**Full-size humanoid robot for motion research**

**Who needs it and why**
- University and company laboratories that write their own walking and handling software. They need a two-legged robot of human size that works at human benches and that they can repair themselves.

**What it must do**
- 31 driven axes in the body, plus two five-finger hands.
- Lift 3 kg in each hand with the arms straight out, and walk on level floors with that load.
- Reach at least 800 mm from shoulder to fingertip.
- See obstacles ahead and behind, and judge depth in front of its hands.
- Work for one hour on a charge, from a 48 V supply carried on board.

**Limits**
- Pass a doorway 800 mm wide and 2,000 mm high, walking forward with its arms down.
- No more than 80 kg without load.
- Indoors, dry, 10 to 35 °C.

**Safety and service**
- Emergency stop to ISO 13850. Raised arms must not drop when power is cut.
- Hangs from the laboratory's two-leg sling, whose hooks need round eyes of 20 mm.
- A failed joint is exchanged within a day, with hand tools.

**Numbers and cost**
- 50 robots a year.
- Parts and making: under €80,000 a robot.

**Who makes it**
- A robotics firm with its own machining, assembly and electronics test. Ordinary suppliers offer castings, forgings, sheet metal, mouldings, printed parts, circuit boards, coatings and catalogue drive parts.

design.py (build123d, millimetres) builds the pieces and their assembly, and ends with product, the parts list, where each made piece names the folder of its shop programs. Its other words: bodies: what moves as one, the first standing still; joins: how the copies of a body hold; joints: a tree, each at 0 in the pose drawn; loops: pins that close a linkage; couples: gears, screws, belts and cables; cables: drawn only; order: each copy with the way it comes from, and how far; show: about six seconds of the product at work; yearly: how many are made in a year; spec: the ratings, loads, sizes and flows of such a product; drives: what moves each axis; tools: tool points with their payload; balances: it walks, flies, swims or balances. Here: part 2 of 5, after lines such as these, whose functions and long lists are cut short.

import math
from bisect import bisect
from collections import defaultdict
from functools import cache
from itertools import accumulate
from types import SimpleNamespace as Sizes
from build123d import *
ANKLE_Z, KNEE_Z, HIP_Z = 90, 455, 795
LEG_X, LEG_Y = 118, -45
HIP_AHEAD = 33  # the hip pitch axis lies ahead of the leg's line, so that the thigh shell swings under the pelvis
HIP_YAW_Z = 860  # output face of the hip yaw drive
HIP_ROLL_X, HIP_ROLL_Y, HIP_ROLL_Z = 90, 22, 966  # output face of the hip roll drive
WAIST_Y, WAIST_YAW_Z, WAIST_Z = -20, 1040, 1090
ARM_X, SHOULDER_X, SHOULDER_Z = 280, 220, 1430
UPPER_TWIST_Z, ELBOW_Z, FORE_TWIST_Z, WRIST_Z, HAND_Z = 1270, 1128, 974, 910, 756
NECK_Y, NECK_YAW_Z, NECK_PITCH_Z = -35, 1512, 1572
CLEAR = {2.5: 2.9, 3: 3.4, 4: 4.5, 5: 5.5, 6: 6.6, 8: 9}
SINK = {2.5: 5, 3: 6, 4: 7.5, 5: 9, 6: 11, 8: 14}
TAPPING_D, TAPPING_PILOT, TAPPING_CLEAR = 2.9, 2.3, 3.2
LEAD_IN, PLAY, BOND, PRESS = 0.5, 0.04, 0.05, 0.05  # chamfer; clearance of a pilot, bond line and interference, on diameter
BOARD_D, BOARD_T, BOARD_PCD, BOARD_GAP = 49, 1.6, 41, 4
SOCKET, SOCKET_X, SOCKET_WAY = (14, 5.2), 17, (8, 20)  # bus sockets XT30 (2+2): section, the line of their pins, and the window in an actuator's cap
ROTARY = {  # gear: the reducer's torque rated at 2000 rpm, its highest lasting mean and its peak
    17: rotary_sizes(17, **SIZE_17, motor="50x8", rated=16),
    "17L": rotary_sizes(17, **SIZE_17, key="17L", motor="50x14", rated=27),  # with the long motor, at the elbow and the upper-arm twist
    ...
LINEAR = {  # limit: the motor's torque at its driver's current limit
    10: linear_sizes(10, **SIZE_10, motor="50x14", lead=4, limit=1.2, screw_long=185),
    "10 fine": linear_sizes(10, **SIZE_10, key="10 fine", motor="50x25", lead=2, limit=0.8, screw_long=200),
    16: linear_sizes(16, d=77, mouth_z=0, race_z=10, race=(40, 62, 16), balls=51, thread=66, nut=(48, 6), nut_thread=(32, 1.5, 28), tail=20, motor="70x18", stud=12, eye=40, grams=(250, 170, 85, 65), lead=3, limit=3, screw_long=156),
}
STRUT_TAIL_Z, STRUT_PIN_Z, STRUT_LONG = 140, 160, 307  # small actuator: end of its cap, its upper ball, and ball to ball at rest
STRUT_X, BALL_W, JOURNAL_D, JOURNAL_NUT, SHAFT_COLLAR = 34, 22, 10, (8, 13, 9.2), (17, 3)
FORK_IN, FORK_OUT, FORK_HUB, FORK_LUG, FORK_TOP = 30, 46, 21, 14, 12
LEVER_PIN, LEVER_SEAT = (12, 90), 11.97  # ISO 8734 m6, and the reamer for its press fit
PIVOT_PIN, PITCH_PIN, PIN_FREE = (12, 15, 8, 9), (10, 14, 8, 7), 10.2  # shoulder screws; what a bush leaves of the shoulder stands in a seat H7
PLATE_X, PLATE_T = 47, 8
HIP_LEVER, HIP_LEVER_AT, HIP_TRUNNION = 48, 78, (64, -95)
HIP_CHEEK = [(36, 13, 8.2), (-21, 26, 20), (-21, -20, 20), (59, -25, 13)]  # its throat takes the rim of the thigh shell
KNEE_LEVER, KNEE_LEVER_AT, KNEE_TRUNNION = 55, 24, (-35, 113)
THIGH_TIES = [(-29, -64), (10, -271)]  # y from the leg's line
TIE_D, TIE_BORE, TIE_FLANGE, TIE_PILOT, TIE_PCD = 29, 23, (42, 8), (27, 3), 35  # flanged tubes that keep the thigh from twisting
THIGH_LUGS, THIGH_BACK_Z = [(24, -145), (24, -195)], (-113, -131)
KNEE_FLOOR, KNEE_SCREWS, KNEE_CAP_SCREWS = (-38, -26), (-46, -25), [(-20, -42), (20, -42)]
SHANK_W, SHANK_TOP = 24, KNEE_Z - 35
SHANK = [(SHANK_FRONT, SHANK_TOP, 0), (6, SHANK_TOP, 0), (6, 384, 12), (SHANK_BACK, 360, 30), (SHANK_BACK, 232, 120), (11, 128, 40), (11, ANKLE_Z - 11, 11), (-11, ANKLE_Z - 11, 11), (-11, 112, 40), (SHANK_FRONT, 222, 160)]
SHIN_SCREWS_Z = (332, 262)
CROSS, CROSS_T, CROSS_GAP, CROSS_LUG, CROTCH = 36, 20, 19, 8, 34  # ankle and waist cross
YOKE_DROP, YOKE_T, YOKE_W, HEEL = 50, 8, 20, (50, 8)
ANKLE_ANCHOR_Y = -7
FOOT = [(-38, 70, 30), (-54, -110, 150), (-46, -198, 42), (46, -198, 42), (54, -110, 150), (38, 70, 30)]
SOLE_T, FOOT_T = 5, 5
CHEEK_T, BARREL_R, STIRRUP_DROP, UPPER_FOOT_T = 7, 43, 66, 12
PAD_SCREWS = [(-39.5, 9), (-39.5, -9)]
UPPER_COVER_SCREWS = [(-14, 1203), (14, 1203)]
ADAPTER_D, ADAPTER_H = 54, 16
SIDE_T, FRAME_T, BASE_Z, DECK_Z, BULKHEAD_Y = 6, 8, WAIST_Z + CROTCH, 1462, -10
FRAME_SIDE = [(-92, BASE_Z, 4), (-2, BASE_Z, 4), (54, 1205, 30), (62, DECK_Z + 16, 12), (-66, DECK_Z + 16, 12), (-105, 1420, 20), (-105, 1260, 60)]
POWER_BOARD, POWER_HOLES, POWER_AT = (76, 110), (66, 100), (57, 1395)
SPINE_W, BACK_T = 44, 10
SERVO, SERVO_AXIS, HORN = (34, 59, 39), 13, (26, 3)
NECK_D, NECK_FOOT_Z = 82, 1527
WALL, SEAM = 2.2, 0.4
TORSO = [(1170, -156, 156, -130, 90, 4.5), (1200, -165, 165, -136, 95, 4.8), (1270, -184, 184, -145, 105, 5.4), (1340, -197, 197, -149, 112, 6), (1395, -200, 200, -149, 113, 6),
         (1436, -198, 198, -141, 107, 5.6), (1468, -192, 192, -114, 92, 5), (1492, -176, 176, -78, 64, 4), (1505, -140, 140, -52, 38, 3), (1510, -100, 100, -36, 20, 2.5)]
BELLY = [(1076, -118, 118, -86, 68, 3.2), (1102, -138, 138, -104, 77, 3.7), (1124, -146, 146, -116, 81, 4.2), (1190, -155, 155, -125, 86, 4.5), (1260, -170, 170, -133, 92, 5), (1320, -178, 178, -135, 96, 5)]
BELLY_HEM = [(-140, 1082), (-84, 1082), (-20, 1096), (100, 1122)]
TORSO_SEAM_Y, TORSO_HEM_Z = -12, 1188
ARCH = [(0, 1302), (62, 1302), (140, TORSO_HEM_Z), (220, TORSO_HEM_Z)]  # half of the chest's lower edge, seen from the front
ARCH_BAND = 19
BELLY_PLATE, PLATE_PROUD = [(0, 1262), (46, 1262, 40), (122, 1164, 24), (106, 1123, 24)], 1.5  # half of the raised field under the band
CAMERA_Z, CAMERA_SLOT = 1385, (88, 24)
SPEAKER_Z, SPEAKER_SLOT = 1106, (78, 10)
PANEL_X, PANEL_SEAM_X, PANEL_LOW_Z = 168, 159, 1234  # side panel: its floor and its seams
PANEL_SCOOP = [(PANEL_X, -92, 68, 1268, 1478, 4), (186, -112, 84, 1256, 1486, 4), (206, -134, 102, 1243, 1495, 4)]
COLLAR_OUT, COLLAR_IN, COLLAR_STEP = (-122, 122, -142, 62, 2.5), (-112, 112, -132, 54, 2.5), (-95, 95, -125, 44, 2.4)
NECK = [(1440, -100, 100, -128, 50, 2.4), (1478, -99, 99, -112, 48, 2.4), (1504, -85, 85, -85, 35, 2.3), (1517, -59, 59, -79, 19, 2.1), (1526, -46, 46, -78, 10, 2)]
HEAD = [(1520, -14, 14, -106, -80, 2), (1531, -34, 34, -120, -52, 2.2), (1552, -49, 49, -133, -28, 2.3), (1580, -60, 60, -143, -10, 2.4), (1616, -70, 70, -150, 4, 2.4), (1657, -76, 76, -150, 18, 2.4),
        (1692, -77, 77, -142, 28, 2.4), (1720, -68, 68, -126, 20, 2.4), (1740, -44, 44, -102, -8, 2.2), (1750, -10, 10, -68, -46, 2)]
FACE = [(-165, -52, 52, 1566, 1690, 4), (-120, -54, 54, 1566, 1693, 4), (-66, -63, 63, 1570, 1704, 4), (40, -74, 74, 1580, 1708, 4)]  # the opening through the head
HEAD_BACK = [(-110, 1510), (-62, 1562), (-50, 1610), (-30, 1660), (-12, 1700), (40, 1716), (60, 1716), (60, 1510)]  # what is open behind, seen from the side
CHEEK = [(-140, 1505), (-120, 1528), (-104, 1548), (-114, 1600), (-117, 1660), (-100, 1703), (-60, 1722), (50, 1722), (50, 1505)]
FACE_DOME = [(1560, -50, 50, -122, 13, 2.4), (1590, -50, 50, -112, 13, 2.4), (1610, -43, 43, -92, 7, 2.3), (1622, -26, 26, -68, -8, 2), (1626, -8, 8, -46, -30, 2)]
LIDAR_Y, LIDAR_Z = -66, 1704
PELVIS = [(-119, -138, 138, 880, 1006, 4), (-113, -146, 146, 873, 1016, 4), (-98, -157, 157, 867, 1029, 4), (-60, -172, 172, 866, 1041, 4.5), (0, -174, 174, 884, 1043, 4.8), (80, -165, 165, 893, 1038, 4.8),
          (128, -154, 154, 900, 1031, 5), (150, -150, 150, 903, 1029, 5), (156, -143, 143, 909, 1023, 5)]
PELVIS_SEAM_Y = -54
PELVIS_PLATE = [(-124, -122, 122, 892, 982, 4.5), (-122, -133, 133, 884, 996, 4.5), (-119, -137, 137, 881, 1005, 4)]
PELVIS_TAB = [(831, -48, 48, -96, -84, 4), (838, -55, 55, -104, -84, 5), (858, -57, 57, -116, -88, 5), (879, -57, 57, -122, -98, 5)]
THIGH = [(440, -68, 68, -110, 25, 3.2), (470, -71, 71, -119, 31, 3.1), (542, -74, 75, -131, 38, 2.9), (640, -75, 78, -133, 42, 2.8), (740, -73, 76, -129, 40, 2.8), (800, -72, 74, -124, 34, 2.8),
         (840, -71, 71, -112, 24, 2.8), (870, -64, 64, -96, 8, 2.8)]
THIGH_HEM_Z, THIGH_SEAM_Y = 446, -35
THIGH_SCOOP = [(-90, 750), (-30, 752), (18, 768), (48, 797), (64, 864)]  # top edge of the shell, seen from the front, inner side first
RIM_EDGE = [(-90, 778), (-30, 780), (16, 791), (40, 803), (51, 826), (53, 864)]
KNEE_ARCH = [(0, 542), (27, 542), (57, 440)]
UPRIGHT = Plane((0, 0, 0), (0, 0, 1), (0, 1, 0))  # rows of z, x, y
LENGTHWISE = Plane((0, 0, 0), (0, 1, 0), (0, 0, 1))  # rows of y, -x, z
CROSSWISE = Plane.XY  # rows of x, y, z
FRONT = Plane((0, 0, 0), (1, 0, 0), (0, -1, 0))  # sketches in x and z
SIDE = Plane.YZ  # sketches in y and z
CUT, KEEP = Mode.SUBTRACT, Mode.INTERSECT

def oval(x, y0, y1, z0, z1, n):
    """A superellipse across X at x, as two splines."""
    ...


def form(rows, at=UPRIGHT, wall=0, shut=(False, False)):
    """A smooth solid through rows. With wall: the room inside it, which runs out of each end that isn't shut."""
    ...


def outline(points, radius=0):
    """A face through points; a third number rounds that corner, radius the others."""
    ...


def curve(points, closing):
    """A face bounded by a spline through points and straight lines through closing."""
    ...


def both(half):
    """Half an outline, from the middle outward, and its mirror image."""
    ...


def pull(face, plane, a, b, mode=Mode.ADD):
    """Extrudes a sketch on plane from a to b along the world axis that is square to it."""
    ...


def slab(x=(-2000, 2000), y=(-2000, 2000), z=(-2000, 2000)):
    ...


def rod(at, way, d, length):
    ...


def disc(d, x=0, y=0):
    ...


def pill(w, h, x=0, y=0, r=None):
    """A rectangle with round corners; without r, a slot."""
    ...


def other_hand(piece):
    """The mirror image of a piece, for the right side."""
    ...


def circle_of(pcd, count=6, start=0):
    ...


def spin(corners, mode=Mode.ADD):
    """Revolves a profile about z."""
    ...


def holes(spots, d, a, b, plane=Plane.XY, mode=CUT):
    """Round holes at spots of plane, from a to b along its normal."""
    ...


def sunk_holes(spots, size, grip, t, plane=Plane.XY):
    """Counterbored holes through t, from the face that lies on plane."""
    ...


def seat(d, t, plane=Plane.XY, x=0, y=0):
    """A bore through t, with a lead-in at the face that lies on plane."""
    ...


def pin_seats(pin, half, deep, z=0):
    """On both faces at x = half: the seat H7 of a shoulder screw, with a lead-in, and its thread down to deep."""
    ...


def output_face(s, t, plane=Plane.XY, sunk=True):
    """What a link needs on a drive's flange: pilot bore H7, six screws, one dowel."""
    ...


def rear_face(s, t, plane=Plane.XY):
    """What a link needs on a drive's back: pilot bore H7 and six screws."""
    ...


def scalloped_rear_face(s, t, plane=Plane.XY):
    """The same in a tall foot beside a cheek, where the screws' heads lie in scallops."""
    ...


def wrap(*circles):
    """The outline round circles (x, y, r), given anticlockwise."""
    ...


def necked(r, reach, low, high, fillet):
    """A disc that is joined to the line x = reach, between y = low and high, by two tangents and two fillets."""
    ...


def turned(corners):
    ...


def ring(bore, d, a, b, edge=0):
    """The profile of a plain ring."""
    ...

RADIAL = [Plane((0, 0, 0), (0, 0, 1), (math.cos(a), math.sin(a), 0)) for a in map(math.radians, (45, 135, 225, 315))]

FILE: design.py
def actuator_cap_profile(s):
    z, bore = s.cap_z, s.size / 2 + 0.75
    if s.size == 16:
        return [(bore, z), (s.m.d / 2, z, LEAD_IN), (s.m.d / 2, z + 7), (s.d / 2, z + 7), (s.d / 2, z + 9, 1.5), (bore, z + 9)]
    return [(bore, z), (s.m.d / 2, z, LEAD_IN), (s.m.d / 2, z + 7), (s.d / 2, z + 7), (s.d / 2, z + 11), (s.d / 2 - 4, z + 15), (9, z + 18), (7, STRUT_TAIL_Z, LEAD_IN), (4, STRUT_TAIL_Z), (4, STRUT_TAIL_Z - 14.4), (bore, STRUT_TAIL_Z - 15)]


@cache
def make_actuator_cap(size):
    s = LINEAR[size]
    with BuildPart() as part:
        spin(actuator_cap_profile(s))
        for plane in RADIAL:
            holes([(s.cap_z + 3.5, 0)], 3, s.m.d / 2 - 7, s.d, plane)
        holes(circle_of(BOARD_PCD, 2, 90), 2.5, s.cap_z, s.cap_z + 7.5)
        for way in (1, -1):  # the bus is plugged in from outside
            pull(pill(*SOCKET_WAY, way * SOCKET_X), Plane.XY, s.cap_z, s.cap_z + 30, CUT)
    return part.part


# ======== Links

R17, R17L, R20, R25, R32 = ROTARY.values()
HALF = R17.long / 2  # from the arm's axis to the back of an elbow or wrist drive
ELBOW_X = R17L.long - HALF  # and to the elbow drive's flange
ROLL_Y = R17.d / 2 + 1  # output face of the shoulder roll drive
FRAME_X = SHOULDER_X - R20.long  # outer face of the torso's side plates
INNER_X = FRAME_X - SIDE_T
BACK_Y = HIP_ROLL_Y + R32.long
SPINE_Z = WAIST_YAW_Z - R25.long
HIP_PIN = (HIP_LEVER * math.sin(math.radians(HIP_LEVER_AT)), -HIP_LEVER * math.cos(math.radians(HIP_LEVER_AT)))
KNEE_PIN = (-KNEE_LEVER * math.sin(math.radians(KNEE_LEVER_AT)), KNEE_LEVER * math.cos(math.radians(KNEE_LEVER_AT)))
ANKLE_ANCHOR = (ANKLE_ANCHOR_Y, ANKLE_Z + HEEL[1] + math.sqrt(STRUT_LONG**2 - (HEEL[0] - ANKLE_ANCHOR_Y) ** 2))
WAIST_ANCHOR = (50, WAIST_Z + HEEL[1] + math.sqrt(STRUT_LONG**2 - (WAIST_Y + HEEL[0] - 50) ** 2))
ANCHOR_D = 14


def angle_bracket(foot_d, foot_t, reach, drop, cheek_r, cheek_t=CHEEK_T, wide=48):
    """A round foot on z = 0, and beyond x = reach a round cheek about z = drop. Gives the cheek's inner face."""
    pull(necked(foot_d / 2, reach, -wide / 2, wide / 2, 4.2), Plane.XY, 0, foot_t)
    pull(wrap((0, drop, cheek_r), (-wide / 2, 0, 0), (wide / 2, 0, 0)), SIDE, reach, reach + cheek_t)
    return Plane((reach, 0, drop), (0, 0, 1), (1, 0, 0))


def spoke_pockets(plane, inner, outer, t):
    """Four shallow pockets in a cheek's outer face, which leave a cross of spokes."""
    for k in range(4):
        pocket = outline([(inner, -7), (outer - 2, -15), (outer + 1, 0, 20), (outer - 2, 15), (inner, 7)], 3.2)
        extrude(plane.offset(t) * (Rot(0, 0, 90 * k) * pocket), amount=-2.5, mode=CUT)


@cache
def make_shoulder_bracket():  # from the pitch drive's flange to the back of the roll drive
    reach, drop = R20.long - ROLL_Y, ARM_X - SHOULDER_X
    with BuildPart() as part:
        cheek = angle_bracket(R17.d, 16, reach, drop, R20.body / 2)
        output_face(R20, 16, Plane((0, 0, 0), (0, 1, 0), (0, 0, 1)))
        rear_face(R20, CHEEK_T, cheek.rotated((90, 0, 0)))
        pull(pill(24, 22, 48, 0, 6.5), Plane.XY, 0, 16, CUT)
    return part.part


@cache
def make_shoulder_stirrup():  # from the roll drive's flange to the back of the upper-arm twist drive
    drop = SHOULDER_Z - UPPER_TWIST_Z - R17L.long
    with BuildPart() as part:
        cheek = angle_bracket(R17.d, drop - 45, ROLL_Y, drop, R20.d / 2 + 1, 9)
        scalloped_rear_face(R17, drop - 45)
        output_face(R20, 9, cheek)
    return part.part


@cache
def make_upper_arm():  # from the twist drive's flange to the elbow drive's flange
    drop, out, r, t = UPPER_TWIST_Z - ELBOW_Z, HALF + CHEEK_T, R17.d / 2, UPPER_FOOT_T
    with BuildPart() as part:
        pull(outline([(27, t), (r, t), (r, 20, 30), (out, 46, 30), (out, 76, 20), (ELBOW_X + CHEEK_T, 96, 20), (ELBOW_X + CHEEK_T, drop + 50),
                      (ELBOW_X, drop + 50), (ELBOW_X, 100, 20), (HALF, 82, 20), (HALF, 52, 20), (27, 23, 11)]), FRONT, -50, 50)
        pull(Pos(0, drop) * Rot(0, 0, -90) * necked(BARREL_R, drop - t, -20, 20, 4.2), SIDE, 0, ELBOW_X + CHEEK_T, KEEP)
        pull(wrap((0, 0, r), (r, -20, 0), (r, 20, 0)), Plane.XY, 0, t)
        output_face(R17, t, Plane((0, 0, 0), (0, 1, 0), (0, 0, 1)), sunk=False)
        cheek = Plane((ELBOW_X, 0, drop), (0, 0, 1), (1, 0, 0))
        output_face(R17, CHEEK_T, cheek)
        spoke_pockets(cheek, 26, 38, CHEEK_T)
        holes([(y, UPPER_TWIST_Z - z) for y, z in UPPER_COVER_SCREWS], TAPPING_CLEAR, HALF - 4, out, SIDE)
    return part.part


@cache
def make_wrist_hanger():  # from the forearm twist drive's flange to the wrist drive's flange
    with BuildPart() as part:
        cheek = angle_bracket(R17.d, 13, HALF, FORE_TWIST_Z - WRIST_Z, BARREL_R)
        output_face(R17, 13, Plane((0, 0, 0), (0, 1, 0), (0, 0, 1)))
        output_face(R17, CHEEK_T, cheek)
        spoke_pockets(cheek, 26, 38, CHEEK_T)
    return part.part


@cache
def make_arm_stirrup():  # from the back of an elbow or wrist drive to the back of the next twist drive
    with BuildPart() as part:
        cheek = angle_bracket(R17.d, STIRRUP_DROP - 38, HALF, STIRRUP_DROP, BARREL_R + 1)
        scalloped_rear_face(R17, STIRRUP_DROP - 38, Plane((0, 0, 0), (0, 1, 0), (0, 0, 1)))
        rear_face(R17, CHEEK_T, cheek)
        holes([(way * y, STIRRUP_DROP + z) for y, z in PAD_SCREWS for way in (1, -1)], TAPPING_CLEAR, HALF, HALF + CHEEK_T, SIDE)
    return part.part


HAND_ADAPTER = [(R17.pilot / 2, 0, LEAD_IN), (ADAPTER_D / 2, 0, LEAD_IN), (ADAPTER_D / 2, ADAPTER_H, LEAD_IN), (23, ADAPTER_H, LEAD_IN), (23, R17.grip), (R17.pilot / 2, R17.grip)]


@cache
def make_hand_adapter():
    with BuildPart() as part:
        spin(HAND_ADAPTER)
        holes(circle_of(R17.out_pcd, 6, 30), CLEAR[R17.out], 0, R17.grip)
        holes([(R17.out_pcd / 2, 0)], R17.dowel + 0.1, 0, R17.grip)
        for plane in RADIAL:
            holes([(ADAPTER_H - 4, 0)], CLEAR[3], 20, ADAPTER_D, plane)
    return part.part


@cache
def make_hip_bracket_left():  # from the roll drive's flange to the back of the yaw drive; its origin on the flange
    x, y, z = LEG_X - HIP_ROLL_X, LEG_Y - HIP_ROLL_Y, HIP_YAW_Z + R25.long - HIP_ROLL_Z
    r = R25.body / 2
    with BuildPart() as part:
        pull(Pos(x, y) * Rot(0, 0, 90) * necked(r, -13 - y, x - 44, x + 34, 6.2), Plane.XY, z, z + 12)
        pull(disc(R32.flange_d + 4), FRONT, -13, 0)
        output_face(R32, 13, FRONT)
        rear_face(R25, 12, Plane((x, y, z), (0, 1, 0), (0, 0, 1)))
        holes([(y + HIP_COVER_SCREW[0], HIP_COVER_SCREW[1])], 3, x + R25.spigot / 2 - 4, x + r, SIDE)
    return part.part


def make_hip_bracket_right():
    return other_hand(make_hip_bracket_left())


def fork(side, floor, pin):
    """Two cheeks of that outline on a floor, with the seats of the joint's pins and of the lever's pin."""
    pull(side, SIDE, -FORK_OUT, FORK_OUT)
    add(slab(x=(-FORK_IN, FORK_IN), z=floor), mode=CUT)
    pin_seats(PIVOT_PIN, FORK_OUT, FORK_OUT)
    seat(LEVER_SEAT, 2 * FORK_OUT, Plane((FORK_OUT, *pin), (0, 1, 0), (-1, 0, 0)))


@cache
def make_hip_fork():  # its origin on the hip pitch axis
    top, under, front, rear = HIP_YAW_Z - HIP_Z, HIP_YAW_Z - HIP_Z - FORK_TOP, HIP_AHEAD - 36, HIP_AHEAD + 36
    with BuildPart() as part:
        fork(outline([(rear, under), (rear, top), (front, top), (front, under, 3), (HIP_CHEEK[0][0], under, 8.2), *HIP_CHEEK]), (-99, under), HIP_PIN)
        output_face(R25, FORK_TOP, Plane((0, HIP_AHEAD, top), (1, 0, 0), (0, 0, -1)))
        for way in (1, -1):  # the cables pass these corners
            pull(outline([(way * 24, front - 6), (way * 52, front - 6), (way * 52, front + 32)]), Plane.XY, under, top, CUT)
    return part.part


@cache
def make_knee_fork():  # its origin on the knee axis
    low, high = KNEE_FLOOR
    with BuildPart() as part:
        fork(wrap((-57, low, 0), (10, low, 0), (0, 0, FORK_HUB), (*KNEE_PIN, FORK_LUG), (-57, high, 0)), (high, 99), KNEE_PIN)
        add(slab(x=(-SHANK_W / 2 - PLAY, SHANK_W / 2 + PLAY), z=(low, SHANK_TOP - KNEE_Z)), mode=CUT)
        holes([(0, y) for y in KNEE_SCREWS], CLEAR[8], low, high)
        holes(KNEE_CAP_SCREWS, 4, low, high)
        pull(outline([(-47, -19), (-20, -19), (-20, 26), (-34, 26)], 5.2), SIDE, -FORK_OUT, FORK_OUT, CUT)
    return part.part


THIGH_LONG = HIP_Z - KNEE_Z
THIGH_PIVOTS = [(-HIP_AHEAD, 0), (HIP_TRUNNION[0] - HIP_AHEAD, HIP_TRUNNION[1]), (KNEE_TRUNNION[0], KNEE_TRUNNION[1] - THIGH_LONG), (0, -THIGH_LONG)]
THIGH_BACK_Y = 50
TIE_SCREWS = [(y + u, z + v) for y, z in THIGH_TIES for u, v in circle_of(TIE_PCD, 6, 30)]


@cache
def make_thigh_plate():  # its origin on the leg's line, level with the hip pitch axis
    with BuildPart() as part:
        pull(wrap((*THIGH_PIVOTS[0], 19), (*THIGH_PIVOTS[2], 17), (*THIGH_PIVOTS[3], 21), (THIGH_BACK_Y - 15, -145, 15), (*THIGH_PIVOTS[1], THIGH_BACK_Y - THIGH_PIVOTS[1][0])), SIDE, 0, PLATE_T)
        for window in ([(-42, -20), (-12, -20), (0, -38), (-42, -38)], [(-42, -91), (8, -91), (14, -118), (14, -243), (-8, -243), (-16, -214), (-42, -203)], [(-22, -298), (15, -298), (12, -320), (-16, -320)]):
            pull(outline(window, 5.5), SIDE, 0, PLATE_T, CUT)
        pull(pill(12, 28, 29, -170, 5.5), SIDE, 0, PLATE_T, CUT)
        holes(THIGH_PIVOTS, 14, 0, PLATE_T, SIDE)
        holes(THIGH_TIES, TIE_PILOT[0], 0, PLATE_T, SIDE)
        holes(TIE_SCREWS, CLEAR[5], 0, PLATE_T, SIDE)
        holes(THIGH_LUGS, 4, 0, PLATE_T, SIDE)
        holes([(PLATE_T / 2, z) for z in THIGH_BACK_Z], 3, -THIGH_BACK_Y, 10 - THIGH_BACK_Y, FRONT)
    return part.part


def both_ends(half):
    """A profile from its half above z = 0."""
    return [*((r, -z, *edge) for r, z, *edge in half[::-1]), *half]


TIE_END, BALL_IN, BALL_OUT = PLATE_X + TIE_PILOT[1], STRUT_X - BALL_W / 2, STRUT_X + BALL_W / 2
SHAFT_END, RELIEF_D, RELIEF_Z = BALL_OUT + math.ceil(JOURNAL_NUT[2]), 6.2, (BALL_OUT - 3, BALL_OUT - 0.6)
THIGH_TIE = both_ends([(TIE_D / 2, PLATE_X - TIE_FLANGE[1]), (TIE_FLANGE[0] / 2, PLATE_X - TIE_FLANGE[1]), (TIE_FLANGE[0] / 2, PLATE_X, 0.3), ((TIE_PILOT[0] - PLAY) / 2, PLATE_X), ((TIE_PILOT[0] - PLAY) / 2, TIE_END, LEAD_IN), (TIE_BORE / 2, TIE_END)])
JOURNAL = [((ANCHOR_D + PRESS) / 2, BALL_IN, 0.8), (JOURNAL_D / 2 - 0.015, BALL_IN), (JOURNAL_D / 2 - 0.015, RELIEF_Z[0], 0.3), *((RELIEF_D / 2, z) for z in RELIEF_Z), (4, RELIEF_Z[1]), (4, SHAFT_END, 0.8), (0, SHAFT_END)]
COLLAR = ring(ANCHOR_D + PRESS, SHAFT_COLLAR[0], YOKE_W / 2, YOKE_W / 2 + SHAFT_COLLAR[1])
CROSS_SHAFT = [*both_ends(JOURNAL)[:len(JOURNAL)], *COLLAR, *JOURNAL]


@cache
def make_thigh_tie():
    with BuildPart() as part:
        spin(THIGH_TIE)
        holes(circle_of(TIE_PCD, 6, 30), 5, -PLATE_X, PLATE_X)
    return part.part


@cache
def make_cross_shaft():  # pressed in up to its collar; the rod ends' balls sit on its journals, and the nuts only keep them on
    return turned(CROSS_SHAFT)


def anchor_seat(spot):
    """The bore for a cross shaft, with its lead-in."""
    seat(ANCHOR_D, SHANK_W, Plane((YOKE_W / 2, *spot), (0, 1, 0), (-1, 0, 0)))


def cross_cheeks(z, fillet=0):
    """The slot and the bush seats of a fork that takes a cross at height z."""
    pull(pill(2 * CROSS_GAP, 2 * CROTCH, 0, z, fillet), FRONT, -99, 99, CUT)
    holes([(0, z)], 12, -40, 40, SIDE)


@cache
def make_shank():  # its origin on the floor under the ankle
    out = CROSS_GAP + CROSS_LUG
    with BuildPart() as part:
        pull(outline(SHANK), SIDE, -out, out)
        for way in (1, -1):
            add(slab(x=sorted((way * SHANK_W / 2, way * 40)), z=(ANKLE_Z + CROTCH + 12, KNEE_Z)), mode=CUT)
            pull(outline([(-51, 322), (-36, 322), (-35, 272), (-52, 272)], 5), SIDE, *sorted((way * 4, way * 40)), CUT)
            pull(outline([(-51, 250), (-34, 250), (-30, 214), (-7, 152), (-19, 152), (-46, 214)], 4.2), SIDE, *sorted((way * 4, way * 40)), CUT)
        cross_cheeks(ANKLE_Z, 5.2)
        anchor_seat(ANKLE_ANCHOR)
        holes([ANKLE_ANCHOR], SHAFT_COLLAR[0] + 1, YOKE_W / 2, out, SIDE)
        holes([(0, y) for y in KNEE_SCREWS], 8, SHANK_TOP - 20, SHANK_TOP)
        holes([(0, z) for z in SHIN_SCREWS_Z], TAPPING_CLEAR, 0, 70, FRONT)
    return part.part


@cache
def make_cross():
    with BuildPart() as part:
        pull(pill(CROSS, CROSS_T, r=3), FRONT, -CROSS / 2 + 0.05, CROSS / 2 - 0.05)
        holes([(0, 0)], 12, -CROSS, CROSS, FRONT)
        pin_seats(PITCH_PIN, CROSS / 2, CROSS / 2)
    return part.part


@cache
def make_cross_yoke():  # on each foot and on the waist yaw drive; its origin at the middle of the cross
    r, low, rim = YOKE_W / 2, YOKE_T - YOKE_DROP, R25.flange_d / 2 + 4
    heel = wrap((CROSS_GAP, low, 0), (rim, low + 4, 0), (*HEEL, 12), (CROSS_GAP, r, 0)).fuse(wrap((CROSS_GAP, low, 0), (rim, low, 0), (rim, low + 4, 0))).face()
    with BuildPart() as part:
        pull(outline([(-CROSS_GAP - CROSS_LUG, low), (-CROSS_GAP, low), (-CROSS_GAP, r), (-CROSS_GAP - CROSS_LUG, r)]), SIDE, -r, r)
        pull(heel.fillet_2d(8.2, heel.vertices().sort_by_distance((rim, low + 4))[:1]), SIDE, -r, r)
        pull(wrap((0, 0, rim), (r, rim, 0), (-r, rim, 0)), Plane.XY, -YOKE_DROP, low)
        seat(R25.pilot, YOKE_T, Plane.XY.offset(-YOKE_DROP))
        holes(circle_of(R25.out_pcd), CLEAR[R25.out], -YOKE_DROP, low)
        holes(circle_of(R25.out_pcd, 1, 30), R25.dowel + 0.1, -YOKE_DROP, low)
        holes([(0, 0)], 10, CROSS_GAP - 1, 40, FRONT)
        holes([(0, 0)], 8, -CROSS_GAP - 18, -CROSS_GAP + 1, FRONT)
        anchor_seat(HEEL)
    return part.part


SHOE_SCREWS = [(-26, -140), (26, -140), (-34, -75), (34, -75)]


@cache
def make_foot():  # its origin on the floor under the ankle
    top, plate = ANKLE_Z - YOKE_DROP, SOLE_T + FOOT_T
    with BuildPart() as part:
        pull(outline(FOOT), Plane.XY, SOLE_T, plate)
        pull(wrap((0, 0, 37), (0, -168, 6)), Plane.XY, plate, plate + 9)
        pull(outline([(-19, -44), (0, -152), (19, -44)], 4.5), Plane.XY, plate, plate + 9, CUT)
        pull(disc(74), Plane.XY, plate, top)
        pull(disc(R25.pilot - PLAY), Plane.XY, top, top + 3)
        holes([(0, 0)], 46, SOLE_T, top - 4)
        holes(circle_of(R25.out_pcd + 2, 6), 10.5, SOLE_T, top - 15)
        holes(circle_of(R25.out_pcd), R25.out, top - 16, top)
        holes(circle_of(R25.out_pcd, 1, 30), R25.dowel, top - 8, top)
        holes(SHOE_SCREWS, TAPPING_CLEAR, SOLE_T, plate + 9)
        holes(SHOE_SCREWS, 6.5, SOLE_T, SOLE_T + 3)
    return part.part


@cache
def make_sole():
    with BuildPart() as part:
        pull(outline(FOOT), Plane.XY, 0, SOLE_T)
        holes(SHOE_SCREWS, 7, 0, SOLE_T)
    return part.part


SPINE_SCREWS = [(x, z) for x in (-13, 13) for z in (926, 990)]
PELVIS_FRONT_SCREWS, PELVIS_REAR_SCREWS = [(-9, WAIST_Y - 43), (9, WAIST_Y - 43)], [(x, z) for x in (-34, 34) for z in (938, 1000)]
SPINE_NOSE, SPINE_TOP, IMU_Y = WAIST_Y - 50, 1000, 96


@cache
def make_pelvis_spine():  # carries the waist yaw drive, between the hip roll drives
    with BuildPart() as part:
        pull(outline([(10, SPINE_Z - 18), (BACK_Y, SPINE_Z - 18), (BACK_Y, SPINE_TOP), (66, SPINE_TOP, 8), (40, SPINE_Z + 16, 10), (40, SPINE_Z), (10, SPINE_Z)]), SIDE, -SPINE_W / 2, SPINE_W / 2)
        pull(outline([(52, SPINE_Z - 8), (BACK_Y - 20, SPINE_Z - 8), (BACK_Y - 20, SPINE_TOP - 11), (74, SPINE_TOP - 11), (52, SPINE_Z + 14)], 9), SIDE, -SPINE_W, SPINE_W, CUT)
        pull(wrap((0, WAIST_Y, R25.body / 2), (-20, SPINE_NOSE, 0), (20, SPINE_NOSE, 0)), Plane.XY, SPINE_Z - 18, SPINE_Z)
        blend, x = 8.2, SPINE_W / 2 + 8.2
        y = WAIST_Y + math.sqrt((R25.body / 2 + blend) ** 2 - x**2)
        pull(outline([(0, WAIST_Y), (x, y), (-x, y)]) - [disc(2 * blend, way * x, y) for way in (1, -1)], Plane.XY, SPINE_Z - 18, SPINE_Z)
        rear_face(R25, 18, Plane((0, WAIST_Y, SPINE_Z), (0, 1, 0), (0, 0, -1)))
        holes(SPINE_SCREWS, 6, -BACK_Y, 16 - BACK_Y, FRONT)
        holes(PELVIS_FRONT_SCREWS, 4, SPINE_Z - 18, SPINE_Z - 6)
        holes([(0, IMU_Y - 19), (0, IMU_Y + 19)], 3, SPINE_TOP - 8, SPINE_TOP)
    return part.part


@cache
def make_pelvis_back():
    r = R32.body / 2
    with BuildPart() as part:
        pull(wrap((-HIP_ROLL_X, HIP_ROLL_Z, r), (HIP_ROLL_X, HIP_ROLL_Z, r)), FRONT, BACK_Y, BACK_Y + BACK_T)
        for way in (1, -1):
            rear_face(R32, BACK_T, Plane((way * HIP_ROLL_X, BACK_Y, HIP_ROLL_Z), (0, 0, 1), (0, 1, 0)))
        sunk_holes([(z, x) for x, z in SPINE_SCREWS], 6, 4, BACK_T, Plane((0, BACK_Y, 0), (0, 0, 1), (0, 1, 0)))
        holes(PELVIS_REAR_SCREWS, 4, -BACK_Y - BACK_T, -BACK_Y, FRONT)
    return part.part


BASE_SCREWS, DECK_SCREWS, BULKHEAD_SCREWS = (-80, -48, -16), (-54, -32, 50), (1160, 1250, 1340)
BASE_DOWELS, DECK_DOWELS, DOWEL_DEEP = [(y, BASE_Z + 5) for y in (-64, -32)], [(y, DECK_Z + FRAME_T / 2) for y in (-43, 32)], 7
BEAM_W, BEAM_H = 24, 20  # the waist anchor's beam
LIFTING_EYES, EYE_WELL = [(x, WAIST_ANCHOR[0]) for x in (-80, 80)], 46  # sunk in the back of the shoulders
ANCHOR_SCREWS, BEAM_SCREWS = [(x, WAIST_ANCHOR[0]) for x in (-30, 30)], [(WAIST_ANCHOR[0] + y, DECK_Z - BEAM_H / 2) for y in (-6, 5)]
CAMERA_Y, CAMERA_SCREWS = -105, [(-22.5, CAMERA_Z), (22.5, CAMERA_Z)]
BELLY_LUGS, LOIN_LUGS = [(-78, 1205), (-40, 1205)], [(14, 1205), (38, 1215)]
CHEST_LUGS, BACK_LUGS, PANEL_LUGS = [(-94, 1300), (-94, 1410)], [(47, 1280), (52, 1385)], [(-72, 1367), (18, 1290)]
BATTERY_SCREWS = [(way * x, z) for way in (1, -1) for x, z in ((80, 1160), (66, 1285))]  # a key passes between the waist actuators and the units on the side plates
FUSES_AT, FUSES_HOLES = (-50, 1336.5), [(-23, 0), (23, 0)]
COMPUTER_AT = (-42, 1395)
COMPUTER_SCREWS = [(COMPUTER_AT[0] + x, COMPUTER_AT[1] + z) for x in (-45, 45) for z in (-45, 45)]
POWER_SCREWS = [(POWER_AT[0] + i * POWER_HOLES[0] / 2, POWER_AT[1] + j * POWER_HOLES[1] / 2) for i in (1, -1) for j in (1, -1)]
UNIT_SCREWS = [(28, 1250), (28, 1330)]  # contactor on the left plate, converter on the right
CONTROLLER_SCREWS = [(-97, 1272), (-12, 1272)]  # motion controller on the right plate, brake chopper on the left
SERVO_SCREWS = [(x, y) for x in (-13.5, 13.5) for y in (-6, 38)]


@cache
def make_torso_base():  # its origin on the floor under the waist
    out, front, back = CROSS_GAP + CROSS_LUG, -92 - WAIST_Y, BULKHEAD_Y + FRAME_T - WAIST_Y
    with BuildPart() as part:
        pull(Pos(0, WAIST_Z) * Rot(0, 0, 90) * necked(11, CROTCH, -back - 10.5, 32, 10.5) & pill(200, 99, back - 100, WAIST_Z, 0), SIDE, -out, out)
        cross_cheeks(WAIST_Z)
        pull(pill(2 * INNER_X, back - front, 0, (front + back) / 2, 0), Plane.XY, BASE_Z, BASE_Z + 10)
        for way in (1, -1):
            pull(pill(46, 40, way * 62, -36, 9), Plane.XY, BASE_Z, BASE_Z + 10, CUT)
            holes([(y - WAIST_Y, BASE_Z + 5) for y in BASE_SCREWS], 5, way * (INNER_X - 12), way * INNER_X, SIDE)
            holes([(y - WAIST_Y, z) for y, z in BASE_DOWELS], 4, way * (INNER_X - DOWEL_DEEP - 2), way * INNER_X, SIDE)
    return part.part


@cache
def make_torso_side():
    with BuildPart() as part:
        pull(outline(FRAME_SIDE), SIDE, 0, SIDE_T)
        for window in ([(-81, 1140), (-18, 1140), (-18, 1194), (-86, 1194)], [(-88, 1216), (-18, 1216), (-18, 1356), (-84, 1356)], [(-86, 1378), (-44, 1378), (-56, 1448), (-68, 1448), (-86, 1420)], [(6, 1340), (48, 1340), (48, 1372), (6, 1372)]):
            pull(outline(window, 6.5), SIDE, 0, SIDE_T, CUT)
        holes([(0, SHOULDER_Z)], R20.spigot, 0, SIDE_T, SIDE)
        holes([(y, SHOULDER_Z + z) for y, z in circle_of(R20.back_pcd, 6, 30)], CLEAR[R20.back], 0, SIDE_T, SIDE)
        holes([(y, BASE_Z + 5) for y in BASE_SCREWS] + BEAM_SCREWS, CLEAR[5], 0, SIDE_T, SIDE)
        holes([*((y, DECK_Z + FRAME_T / 2) for y in DECK_SCREWS), *((BULKHEAD_Y + FRAME_T / 2, z) for z in BULKHEAD_SCREWS), *UNIT_SCREWS], CLEAR[4], 0, SIDE_T, SIDE)
        holes(BELLY_LUGS + LOIN_LUGS + CHEST_LUGS + BACK_LUGS + PANEL_LUGS, 4, 0, SIDE_T, SIDE)
        holes(CONTROLLER_SCREWS, 3, 0, SIDE_T, SIDE)
        holes(BASE_DOWELS + DECK_DOWELS, 4.1, 0, SIDE_T, SIDE)
        holes([(SIDE_T / 2, CAMERA_Z)], 3, -CAMERA_Y - 11, -CAMERA_Y, FRONT)
    return part.part


@cache
def make_torso_bulkhead():
    low = BASE_Z + 10
    with BuildPart() as part:
        pull(outline([(-INNER_X, low), (INNER_X, low), (INNER_X, 1385), (96, 1385, 4.2), (96, DECK_Z), (-96, DECK_Z), (-96, 1385, 4.2), (-INNER_X, 1385)]), FRONT, BULKHEAD_Y, BULKHEAD_Y + FRAME_T)
        for w, h, x, z in ((174, 104, 0, 1225), (140, 20, 0, 1152), (140, 36, 0, 1312), (76, 104, COMPUTER_AT[0], 1395), (52, 108, POWER_AT[0], 1395)):
            pull(pill(w, h, x, z, 9), FRONT, BULKHEAD_Y, BULKHEAD_Y + FRAME_T, CUT)
        holes(BATTERY_SCREWS, CLEAR[5], 0, 20, FRONT)
        holes(COMPUTER_SCREWS, CLEAR[4], 0, 20, FRONT)
        holes([*POWER_SCREWS, *((FUSES_AT[0] + x, FUSES_AT[1]) for x, _ in FUSES_HOLES)], 3, 0, 20, FRONT)
        for way in (1, -1):
            holes([(BULKHEAD_Y + FRAME_T / 2, z) for z in BULKHEAD_SCREWS], 4, way * (INNER_X - 11), way * INNER_X, SIDE)
    return part.part


@cache
def make_torso_deck():
    with BuildPart() as part:
        pull(pill(2 * INNER_X, 126, 0, -1, 0), Plane.XY, DECK_Z, DECK_Z + FRAME_T)
        for way in (1, -1):
            pull(outline([(way * 30, -52), (way * 88, -52), (way * 88, 34), (way * 54, 34), (way * 54, 2), (way * 30, 2)], 7), Plane.XY, DECK_Z, DECK_Z + FRAME_T, CUT)
            pull(pill(20, 12, way * (INNER_X + 4), 0, 4.2), Plane.XY, DECK_Z, DECK_Z + FRAME_T, CUT)  # room for a screw's head
            holes([(y, DECK_Z + FRAME_T / 2) for y in DECK_SCREWS], 4, way * (INNER_X - 11), way * INNER_X, SIDE)
            holes(DECK_DOWELS, 4, way * (INNER_X - DOWEL_DEEP - 2), way * INNER_X, SIDE)
        holes(ANCHOR_SCREWS, CLEAR[6], DECK_Z, DECK_Z + FRAME_T)
        holes(LIFTING_EYES, CLEAR[8], DECK_Z, DECK_Z + FRAME_T)
        holes([(x, NECK_Y + y) for x, y in SERVO_SCREWS], CLEAR[2.5], DECK_Z, DECK_Z + FRAME_T)
    return part.part


@cache
def make_waist_anchor():  # a beam between the side plates, with a stem for the actuators' cross shaft
    (y, z), under = WAIST_ANCHOR, DECK_Z - BEAM_H
    with BuildPart() as part:
        pull(outline(both([(YOKE_W / 2, z - 14), (YOKE_W / 2, under, 12), (INNER_X, under), (INNER_X, DECK_Z)])), FRONT, y - BEAM_W / 2, y + BEAM_W / 2)
        holes([WAIST_ANCHOR], ANCHOR_D, -YOKE_W, YOKE_W, SIDE)
        holes(LIFTING_EYES, 8, under, DECK_Z)
        holes(ANCHOR_SCREWS, 6, under, DECK_Z)
        for way in (1, -1):
            holes(BEAM_SCREWS, 5, way * (INNER_X - 12), way * INNER_X, SIDE)
    return part.part


CAMERA_BAR_SCREWS = [(way * (INNER_X + SIDE_T / 2), CAMERA_Z) for way in (1, -1)]


@cache
def make_camera_bar():
    with BuildPart() as part:
        pull(pill(2 * FRAME_X + 4, 24, 0, CAMERA_Z, 6), FRONT, CAMERA_Y - 5, CAMERA_Y)
        holes(CAMERA_SCREWS, CLEAR[3], 0, 200, FRONT)
        holes(CAMERA_BAR_SCREWS, CLEAR[3], 0, 200, FRONT)
    return part.part


SERVO_BACK = -(SERVO[2] + HORN[1]) / 2  # x of the pitch servo's back
HORN_SCREWS, CARRIER_SCREWS = circle_of(19, 4, 45), [(-117, 1557), (-109, 1548)]
NECK_SCREWS = [(0, 1540), (0, 1556)]


@cache
def make_neck_bracket():  # its origin on the yaw servo's horn
    top = NECK_PITCH_Z - NECK_YAW_Z
    with BuildPart() as part:
        pull(wrap((0, 0, 17), (SERVO_BACK - 5, 17, 0), (SERVO_BACK - 5, -17, 0)), Plane.XY, 0, 5)
        pull(outline([(-17, 0), (17, 0), (17, top + 12, 5), (-17, top + 12, 5)]), SIDE, SERVO_BACK - 5, SERVO_BACK)
        holes(HORN_SCREWS, CLEAR[2.5], 0, 5)
        holes([(0, 0)], 8.1, 0, 5)
        holes([(x, top - y) for x, y in SERVO_SCREWS], CLEAR[2.5], SERVO_BACK - 5, SERVO_BACK, SIDE)
        holes([(y, z - NECK_YAW_Z) for y, z in NECK_SCREWS], 3, SERVO_BACK - 5, SERVO_BACK, SIDE)
    return part.part


@cache
def make_head_carrier():
    with BuildPart() as part:
        pull(wrap((NECK_Y, NECK_PITCH_Z, 14), (*CARRIER_SCREWS[0], 6), (*CARRIER_SCREWS[1], 6)), SIDE, -SERVO_BACK, 6 - SERVO_BACK)
        holes([(NECK_Y + y, NECK_PITCH_Z + z) for y, z in HORN_SCREWS], CLEAR[2.5], 0, 40, SIDE)
        holes([(NECK_Y, NECK_PITCH_Z)], 8.1, 0, 40, SIDE)
        holes(CARRIER_SCREWS, 3, 0, 40, SIDE)
    return part.part


# ======== Covers: sintered nylon, filled and painted


def hollow(outside, room, *posts):
    """A shell; the posts stay standing in its room."""
    add(outside)
    add(room.cut(*posts) if posts else room, mode=CUT)


def screw_well(spots, size, face, way, plane, grip=3):
    """A screw's hole through a post that stands on face, and the well for its head, open toward way."""
    holes(spots, CLEAR[size], face - way, face + way * 120, plane)
    holes(spots, SINK[size] + 0.5, face + way * grip, face + way * 120, plane)


def column(row, a, b):
    return Solid.extrude(Face(UPRIGHT * oval(a, *row)), (0, 0, b - a))


@cache
def torso(wall=0):
    return form(TORSO, wall=wall)


@cache
def belly(wall=0):
    return form(BELLY, wall=wall)


def arch(drop):
    """All that lies under the chest's lower edge, moved down by drop."""
    edge = [(x, z - drop, 0 if abs(x) > 200 else 40) for x, z in both(ARCH)]
    return outline([*edge, (220, 900), (-220, 900)])

def panel_zone(way, gap=0):
    """The part of the torso that a side panel takes."""
    zone = outline([(-160 - gap, 1600), (-160 - gap, PANEL_LOW_Z - gap, 84 + gap), (118 + gap, PANEL_LOW_Z - gap, 84 + gap), (118 + gap, 1600)])
    return Solid.extrude(Pos(way * (PANEL_SEAM_X - gap), 0, 0) * (SIDE * zone), (way * 80, 0, 0))


LEDGE_Z = 1498  # the collar's feet are bonded to ledges at this height


def collar_feet(inner, outer, low, high, way):
    return [slab(sorted((k * inner, k * outer)), sorted((TORSO_SEAM_Y + way * 3, TORSO_SEAM_Y + way * 12)), (low, high)) for k in (1, -1)]


def torso_half(lugs, way, *posts):
    """The front (way -1) or back half of the upper torso, with lugs that lie on the side plates."""
    tongues = [slab(sorted((k * FRAME_X, k * (FRAME_X + 4))), sorted((y - way * 7, way * 200)), (z - 9, z + 9)) for y, z in lugs for k in (1, -1)]
    hollow(torso(), torso(WALL), *tongues, *posts)
    add(slab(y=sorted((TORSO_SEAM_Y + way * SEAM / 2, way * 300)), z=(TORSO_HEM_Z, 1600)), mode=KEEP)
    add([panel_zone(1, SEAM), panel_zone(-1, SEAM), column(COLLAR_IN, 1425, 1600)], mode=CUT)
    add([*collar_feet(96, 120, LEDGE_Z - 4, LEDGE_Z, way), *collar_feet(116, 120, LEDGE_Z, LEDGE_Z + 9, way)])
    holes(lugs, CLEAR[4], -FRAME_X - 5, FRAME_X + 5, SIDE)


WINDOW_Y = -138


@cache
def make_chest():
    w, h = CAMERA_SLOT
    with BuildPart() as part:
        torso_half(CHEST_LUGS, -1, Solid.extrude(Pos(0, WINDOW_Y, 0) * (FRONT * pill(w + 2, h + 2, 0, CAMERA_Z)), (0, -30, 0)))
        pull(arch(0), FRONT, -200, -60, CUT)
        add(Solid.make_loft([Pos(0, y, 0) * (FRONT * pill(w + more, h + more, 0, CAMERA_Z)).outer_wire() for y, more in ((WINDOW_Y + 1, -6), (-152, 2))]), mode=CUT)
    return part.part


@cache
def make_camera_window():
    with BuildPart() as part:
        pull(pill(CAMERA_SLOT[0] + 2, CAMERA_SLOT[1] + 2), Plane.XY, 0, 1.5)
    return part.part


FANS, FAN, FAN_Y = [(-66, 1330), (66, 1330)], Sizes(side=50, t=10, pitch=40), 98
STOP_AT, CHARGE_AT, BUTTON_AT, STOP_Y = (-78, 1412), (78, 1412), (32, 1412), 104


@cache
def make_back_cover():
    pads = [slab((x - 26, x + 26), (FAN_Y, 200), (z - 26, z + 26)) for x, z in FANS]
    with BuildPart() as part:
        torso_half(BACK_LUGS, 1, *pads, *(rod((x, STOP_Y, z), (0, 1, 0), 40, 40) for x, z in (STOP_AT, CHARGE_AT, BUTTON_AT)))
        for x, z in FANS:
            holes([(x, z)], 47, -FAN_Y - 7, -FAN_Y + 1, FRONT)
            holes([(x + i, z + j) for i, j in circle_of(FAN.pitch * math.sqrt(2), 4, 45)], TAPPING_PILOT, -FAN_Y - 8, -FAN_Y + 1, FRONT)
            for k, long in ((-2, 26), (-1, 40), (0, 43), (1, 40), (2, 26)):
                pull(pill(long, 4.5, x, z + 8 * k), FRONT, FAN_Y, 200, CUT)
        holes([STOP_AT], 22.3, -200, -STOP_Y + 1, FRONT)
        holes([CHARGE_AT, BUTTON_AT], 16.3, -200, -STOP_Y + 1, FRONT)
        holes([STOP_AT, CHARGE_AT, BUTTON_AT], 33, -200, -STOP_Y - 3, FRONT)
        holes(LIFTING_EYES, EYE_WELL, DECK_Z, 1600)
    return part.part


GROMMET, GROMMET_HOLE = (-64, 1400), 16  # the bus plug passes the hole


@cache
def make_side_panel_left():
    behind = [(x - WALL, y0 - WALL, y1 + WALL, z0 - WALL, z1 + WALL, n) for x, y0, y1, z0, z1, n in PANEL_SCOOP]
    with BuildPart() as part:
        hollow(torso(), torso(WALL), form(behind, CROSSWISE))
        add(panel_zone(1), mode=KEEP)
        add(form(PANEL_SCOOP, CROSSWISE), mode=CUT)
        holes(PANEL_LUGS, 13, FRAME_X, PANEL_X - 1, SIDE, Mode.ADD)
        screw_well(PANEL_LUGS, 4, FRAME_X, 1, SIDE)
        holes([(0, SHOULDER_Z)], R20.d + 2, 150, 220, SIDE)
        holes([GROMMET], GROMMET_HOLE, 150, PANEL_X + 1, SIDE)
        holes(CHEST_LUGS + BACK_LUGS, 8, 150, 220, SIDE)  # for the key to the screws of chest and back cover
        rim = part.part & slab(y=(TORSO_SEAM_Y - 2, TORSO_SEAM_Y + 2), z=(TORSO_HEM_Z, PANEL_SCOOP[0][3] + 2))
        add(slab((PANEL_SEAM_X, 220), (TORSO_SEAM_Y - SEAM, TORSO_SEAM_Y + SEAM), (TORSO_HEM_Z, PANEL_SCOOP[0][3])) - Pos(-2 * SEAM, 0, 0) * rim, mode=CUT)  # the torso's seam runs on over the lower rim
    return part.part


def make_side_panel_right():
    return other_hand(make_side_panel_left())


def belly_half(lugs, way, *posts):
    hollow(belly(), belly(WALL), *posts, *(rod((k * FRAME_X, y, z), (k, 0, 0), 14, 80) for y, z in lugs for k in (1, -1)))
    add(slab(y=sorted((TORSO_SEAM_Y + way * SEAM / 2, way * 300))), mode=KEEP)
    pull(outline([*BELLY_HEM, (100, 1000), (-140, 1000)]), SIDE, -200, 200, CUT)
    pull(arch(-38), FRONT, -200, 200, KEEP)
    for k in (1, -1):
        screw_well(lugs, 4, k * FRAME_X, k, SIDE)


SPEAKER, SPEAKER_Y = (84, 14, 22), -96


@cache
def make_belly():
    with BuildPart() as band:  # the bevelled band under the chest's edge
        add(torso(1.2))
        pull(arch(SEAM * 2) - arch(ARCH_BAND), FRONT, -200, -80, KEEP)
        add(slab(x=(-134, 134)), mode=KEEP)
        add(belly(WALL / 2), mode=CUT)
    with BuildPart() as plate:
        add(belly(-PLATE_PROUD))
        pull(outline(both(BELLY_PLATE)), FRONT, -200, -60, KEEP)
        add(belly(WALL / 2), mode=CUT)
    with BuildPart() as part:
        belly_half(BELLY_LUGS, -1, slab((-45, 45), (-200, SPEAKER_Y), (SPEAKER_Z - 12, SPEAKER_Z + 12)))
        add([band.part, plate.part])
        pull(pill(*SPEAKER_SLOT, 0, SPEAKER_Z), FRONT, -200, SPEAKER_Y + 1, CUT)
    return part.part


@cache
def make_loin_cover():
    with BuildPart() as part:
        belly_half(LOIN_LUGS, 1)
        add(slab(z=(TORSO_HEM_Z + 44, 1400)), mode=CUT)
    return part.part


@cache
def collar():
    with BuildPart() as part:
        add(torso(-4.8))
        add(column(COLLAR_OUT, 1425, 1516), mode=KEEP)
        add(column(COLLAR_STEP, 1450, 1520) - torso(-3.4), mode=CUT)  # its rim stands a step higher
        add(form(NECK))
        add(torso(-1.1), mode=CUT)
        add(form(NECK, wall=WALL) & slab(z=(1400, NECK[-1][0] - 5)), mode=CUT)
        pull(disc(NECK_D - 2 * WALL, 0, NECK_Y), Plane.XY, 1500, 1600, CUT)
    return part.part


def collar_half(way):  # it parts at the torso's seam, so that chest and back cover come off with the head in place
    with BuildPart() as part:
        add(collar())
        add(slab(y=sorted((TORSO_SEAM_Y + way * SEAM / 2, way * 300))), mode=KEEP)
        add(collar_feet(97, 105, LEDGE_Z, LEDGE_Z + 13.5, way))
        if way > 0:
            holes(LIFTING_EYES, EYE_WELL, DECK_Z, 1600)
    return part.part


def make_collar_front():
    return collar_half(-1)


def make_collar_rear():
    return collar_half(1)


@cache
def make_neck():  # turns with the yaw servo; its origin on the floor under the yaw axis
    r, top = NECK_D / 2, 26
    with BuildPart() as part:
        with BuildSketch(FRONT):
            with BuildLine():
                for radius in (r, r - WALL):
                    Line((radius, NECK_FOOT_Z), (radius, NECK_PITCH_Z))
                    RadiusArc((radius, NECK_PITCH_Z), (math.sqrt(radius**2 - top**2), NECK_PITCH_Z + top), -radius)
                Line((r, NECK_FOOT_Z), (r - WALL, NECK_FOOT_Z))
                Line((math.sqrt(r**2 - top**2), NECK_PITCH_Z + top), (math.sqrt((r - WALL) ** 2 - top**2), NECK_PITCH_Z + top))
            make_face()
        revolve(axis=Axis.Z)
        add(slab((1 - r, SERVO_BACK - 5), (-6, 6), (NECK_FOOT_Z, NECK_SCREWS[1][1] + 6)))
        screw_well(NECK_SCREWS, 3, SERVO_BACK - 5, -1, SIDE, grip=4)
        add(slab((-SERVO_BACK - 1, 10 - SERVO_BACK), (-r, 0), (NECK_FOOT_Z, NECK_PITCH_Z + top)), mode=CUT)  # the head carrier swings here
    return part.part


HEAD_SOCKET, CHIN_ROOM = 61, 82
LIDAR_D, LIDAR_H, LIDAR_DOME = 54, 28, 50
LIDAR_SCREWS = [(-33, LIDAR_Y + 8), (33, LIDAR_Y + 8)]
DOME_SEAT_Z = 1572


def head_openings():
    add(form(FACE, LENGTHWISE), mode=CUT)
    pull(curve(HEAD_BACK[:6], HEAD_BACK[6:]), SIDE, -99, 99, CUT)
    with Locations((0, NECK_Y, NECK_PITCH_Z)):
        Sphere(HEAD_SOCKET, rotation=(0, 0, 90), mode=CUT)
    add(Pos(0, NECK_Y, NECK_PITCH_Z) * Solid.make_sphere(CHIN_ROOM, Plane((0, 0, 0), (0, 1, 0), (0, 0, 1))) & slab(z=(1400, NECK_FOOT_Z + 15)), mode=CUT)  # the chin nods over the collar


@cache
def make_head_frame():
    with BuildPart() as part:
        add(form(HEAD, wall=WALL + 0.12, shut=(True, True)))
        head_openings()
        add(slab((-30, 30), (-116, -98), (1560, DOME_SEAT_Z)))
        holes([(0, LIDAR_Y)], LIDAR_D + 1, 1690, LIDAR_Z + LIDAR_H + 1)
        pull(pill(78, 13, 0, LIDAR_Y + 8), Plane.XY, 1690, LIDAR_Z + 5, CUT)
        holes(LIDAR_SCREWS, TAPPING_PILOT, LIDAR_Z, LIDAR_Z + 15)
        pull(wrap((NECK_Y, NECK_PITCH_Z, 15), (*CARRIER_SCREWS[0], 6.5), (*CARRIER_SCREWS[1], 6.5), (NECK_Y, CARRIER_SCREWS[1][1], 7)), SIDE, -SERVO_BACK - 0.5, 6 - SERVO_BACK, CUT)
        screw_well(CARRIER_SCREWS, 3, 6 - SERVO_BACK, 1, SIDE)
    return part.part


@cache
def make_cheek_left():
    with BuildPart() as part:
        hollow(form(HEAD), form(HEAD, wall=WALL, shut=(True, True)))
        add(slab(x=(0.1, 99)), mode=KEEP)
        pull(curve(CHEEK[:7], CHEEK[7:]), SIDE, -99, 99, KEEP)
        head_openings()
    return part.part


def make_cheek_right():
    return other_hand(make_cheek_left())


@cache
def make_face_dome():
    with BuildPart() as part:
        hollow(form(FACE_DOME), form(FACE_DOME, wall=WALL, shut=(False, True)), slab((-30, 30), (-200, -100), (1500, DOME_SEAT_Z + 3)))
        pull(outline([(-140, DOME_SEAT_Z), (-99, DOME_SEAT_Z), (-60, 1589), (30, 1596), (30, 1500), (-140, 1500)]), SIDE, -99, 99, CUT)
    return part.part


@cache
def pelvis(wall=0):
    return form(PELVIS, LENGTHWISE, wall, (True, True))


def pelvis_half(way, *posts):
    hollow(pelvis(), pelvis(WALL), *posts)
    add(slab(y=sorted((PELVIS_SEAM_Y + way * SEAM / 2, way * 300))), mode=KEEP)
    r = R25.d / 2 + 2
    pull(pill(2 * r, 200, 0, WAIST_Y + r - 100) if way > 0 else disc(2 * r, 0, WAIST_Y), Plane.XY, 1000, 1100, CUT)
    for k in (1, -1):  # the hip yaw drives swing here
        pull(pill(200, 110, k * 130, LEG_Y, 36), Plane.XY, 800, 906, CUT)
        pull(pill(108, 200, LEG_Y, 894, 36), SIDE, *sorted((k * 130, k * 200)), CUT)


PELVIS_WAY = (34, 52)  # where the cables come in
TAB_Z, TAB_SCREWS = PELVIS_TAB[-1][0], [(-20, -109), (20, -109)]


@cache
def make_pelvis_front():
    with BuildPart() as part:
        pelvis_half(-1, slab((-15, 15), (-200, PELVIS_SEAM_Y - 3), (SPINE_Z - 26, SPINE_Z - 18)), slab((-28, 28), (-200, -92), (800, TAB_Z + 3)))
        add(slab((-80, 80), z=(800, TAB_Z)), mode=CUT)
        holes(PELVIS_FRONT_SCREWS, CLEAR[4], SPINE_Z - 26, SPINE_Z - 18)
        holes(TAB_SCREWS, TAPPING_CLEAR, TAB_Z, TAB_Z + 4)
    return part.part


@cache
def make_pelvis_rear():
    with BuildPart() as part:
        pelvis_half(1, *(rod((x, BACK_Y + BACK_T, z), (0, 1, 0), 14, 30) for x, z in PELVIS_REAR_SCREWS))
        for k in (1, -1):
            pull(pill(28, 26, k * PELVIS_WAY[0], PELVIS_WAY[1], 8), Plane.XY, 1020, 1060, CUT)
        screw_well(PELVIS_REAR_SCREWS, 4, -BACK_Y - BACK_T, -1, FRONT)
    return part.part


@cache
def make_pelvis_plate():
    with BuildPart() as part:
        add(form(PELVIS_PLATE, LENGTHWISE))
    return part.part


@cache
def make_pelvis_tab():
    with BuildPart() as part:
        add(form(PELVIS_TAB))
        holes(TAB_SCREWS, TAPPING_PILOT, TAB_Z - 9, TAB_Z)
    return part.part


HIP_COVER_D, HIP_COVER_W, HIP_COVER_LOW, HIP_COVER_TUCK, HIP_COVER_SCREW = 128, 92, -66, 18, (10, 5)


@cache
def make_hip_cover_left():  # closes the side of the pelvis, and slides under it as the leg is spread; its origin on the hip roll axis, in line with the yaw axis
    axis, out = LEG_X - HIP_ROLL_X, LEG_X - HIP_ROLL_X + R25.d / 2 + 0.2 + WALL
    centre, seat_x, (_, z) = out - HIP_COVER_D / 2, axis + R25.body / 2, HIP_COVER_SCREW
    section = (disc(HIP_COVER_D, centre) - disc(HIP_COVER_D - 2 * WALL, centre)) & pill(80, HIP_COVER_W, out, r=0)
    with BuildPart() as part:
        revolve(section, Axis((0, 0, 0), (0, -1, 0)), HIP_COVER_TUCK)
        pull(section, Plane.XY, HIP_COVER_LOW, 0)
        pull((disc(HIP_COVER_D - WALL, centre) - disc(R25.body, axis)) & pill(40, 32, out, r=0), Plane.XY, z - 5, z + 5)  # its saddle on the hip bracket
        add(Solid.extrude(SIDE * pill(34, 54, 18, -32, 4), (99, 0, 0)) - rod((centre, 0, -99), (0, 0, 1), HIP_COVER_D - 1.6, 99), mode=CUT)
        holes([HIP_COVER_SCREW], CLEAR[3], seat_x - 4, out, SIDE)  # the screw stands above the sunk field, where the bracket takes its thread
        holes([HIP_COVER_SCREW], SINK[3] + 0.5, seat_x + 6, out + 1, SIDE)
    return part.part


def make_hip_cover_right():
    return other_hand(make_hip_cover_left())


@cache
def thigh(wall=0):
    return form(THIGH, wall=wall)


def above(edge, lift=0):
    """All that lies above an edge of the thigh shell, seen from the front."""
    return Pos(-lift, lift) * curve(edge, [(90, edge[-1][1]), (90, 900), (-90, 900)])


OUTER_X = PLATE_X + PLATE_T
SLANT = Rot(48, 0, 0)  # the thigh shells lie so in the printer


def slanted(shell):
    with BuildPart() as part:
        add(SLANT * shell)
    return part.part


@cache
def make_thigh_front_left():  # its origin on the floor, in the leg's middle plane
    spots = [(LEG_Y + y, HIP_Z + z) for y, z in THIGH_LUGS]
    with BuildPart() as part:
        hollow(thigh(), thigh(WALL), *(slab(sorted((k * OUTER_X, k * 99)), (THIGH_SEAM_Y - 12, THIGH_SEAM_Y), (z - 8, z + 8)) for _, z in spots for k in (1, -1)))
        add(slab(y=(-300, THIGH_SEAM_Y - SEAM / 2), z=(THIGH_HEM_Z, 900)), mode=KEEP)
        pull(above(THIGH_SCOOP), FRONT, -200, 200, CUT)
        pull(outline([(x, z, 26 * (z > 450)) for x, z in both(KNEE_ARCH)]), FRONT, -200, LEG_Y, CUT)
        for y, z in spots:
            for k in (1, -1):
                add(slab(sorted((k * OUTER_X, k * (OUTER_X + 4))), (THIGH_SEAM_Y - 6, y + 7), (z - 7, z + 7)))
        holes(spots, CLEAR[4], -OUTER_X - 5, OUTER_X + 5, SIDE)
    return slanted(part.part)


@cache
def make_hip_rim_left():
    with BuildPart() as part:
        hollow(thigh(0.8), thigh(0.8 + 2 * WALL))
        add(slab(y=(-300, THIGH_SEAM_Y - SEAM / 2)), mode=KEEP)
        pull(above(THIGH_SCOOP, 0.03) - above(RIM_EDGE, -0.1), FRONT, -200, 200, KEEP)
        add(slab(x=(56, 99), y=(-70, 0)), mode=CUT)
    return part.part


@cache
def make_thigh_rear_left():
    spots = [(k * (PLATE_X + PLATE_T / 2), HIP_Z + z) for z in THIGH_BACK_Z for k in (1, -1)]
    with BuildPart() as part:
        hollow(thigh(), thigh(WALL), *(rod((x, LEG_Y + THIGH_BACK_Y, z), (0, 1, 0), 11, 60) for x, z in spots))
        add(slab(y=(THIGH_SEAM_Y + SEAM / 2, 300), z=(THIGH_HEM_Z, 900)), mode=KEEP)
        pull(above(THIGH_SCOOP), FRONT, -200, 200, CUT)
        pull(outline([(-60, 440), (-60, KNEE_Z + 20), (26, KNEE_Z + 198, 12), (60, KNEE_Z + 198), (60, 440)]), SIDE, -63, 63, CUT)  # the shank folds in here
        pull(pill(56, 120, 0, KNEE_Z + 176), FRONT, 0, 99, CUT)  # the hip actuator swings out here
        screw_well(spots, 3, -LEG_Y - THIGH_BACK_Y, -1, FRONT)
    return slanted(part.part)


def make_thigh_front_right():
    return other_hand(make_thigh_front_left())


def make_hip_rim_right():
    return other_hand(make_hip_rim_left())


def make_thigh_rear_right():
    return other_hand(make_thigh_rear_left())
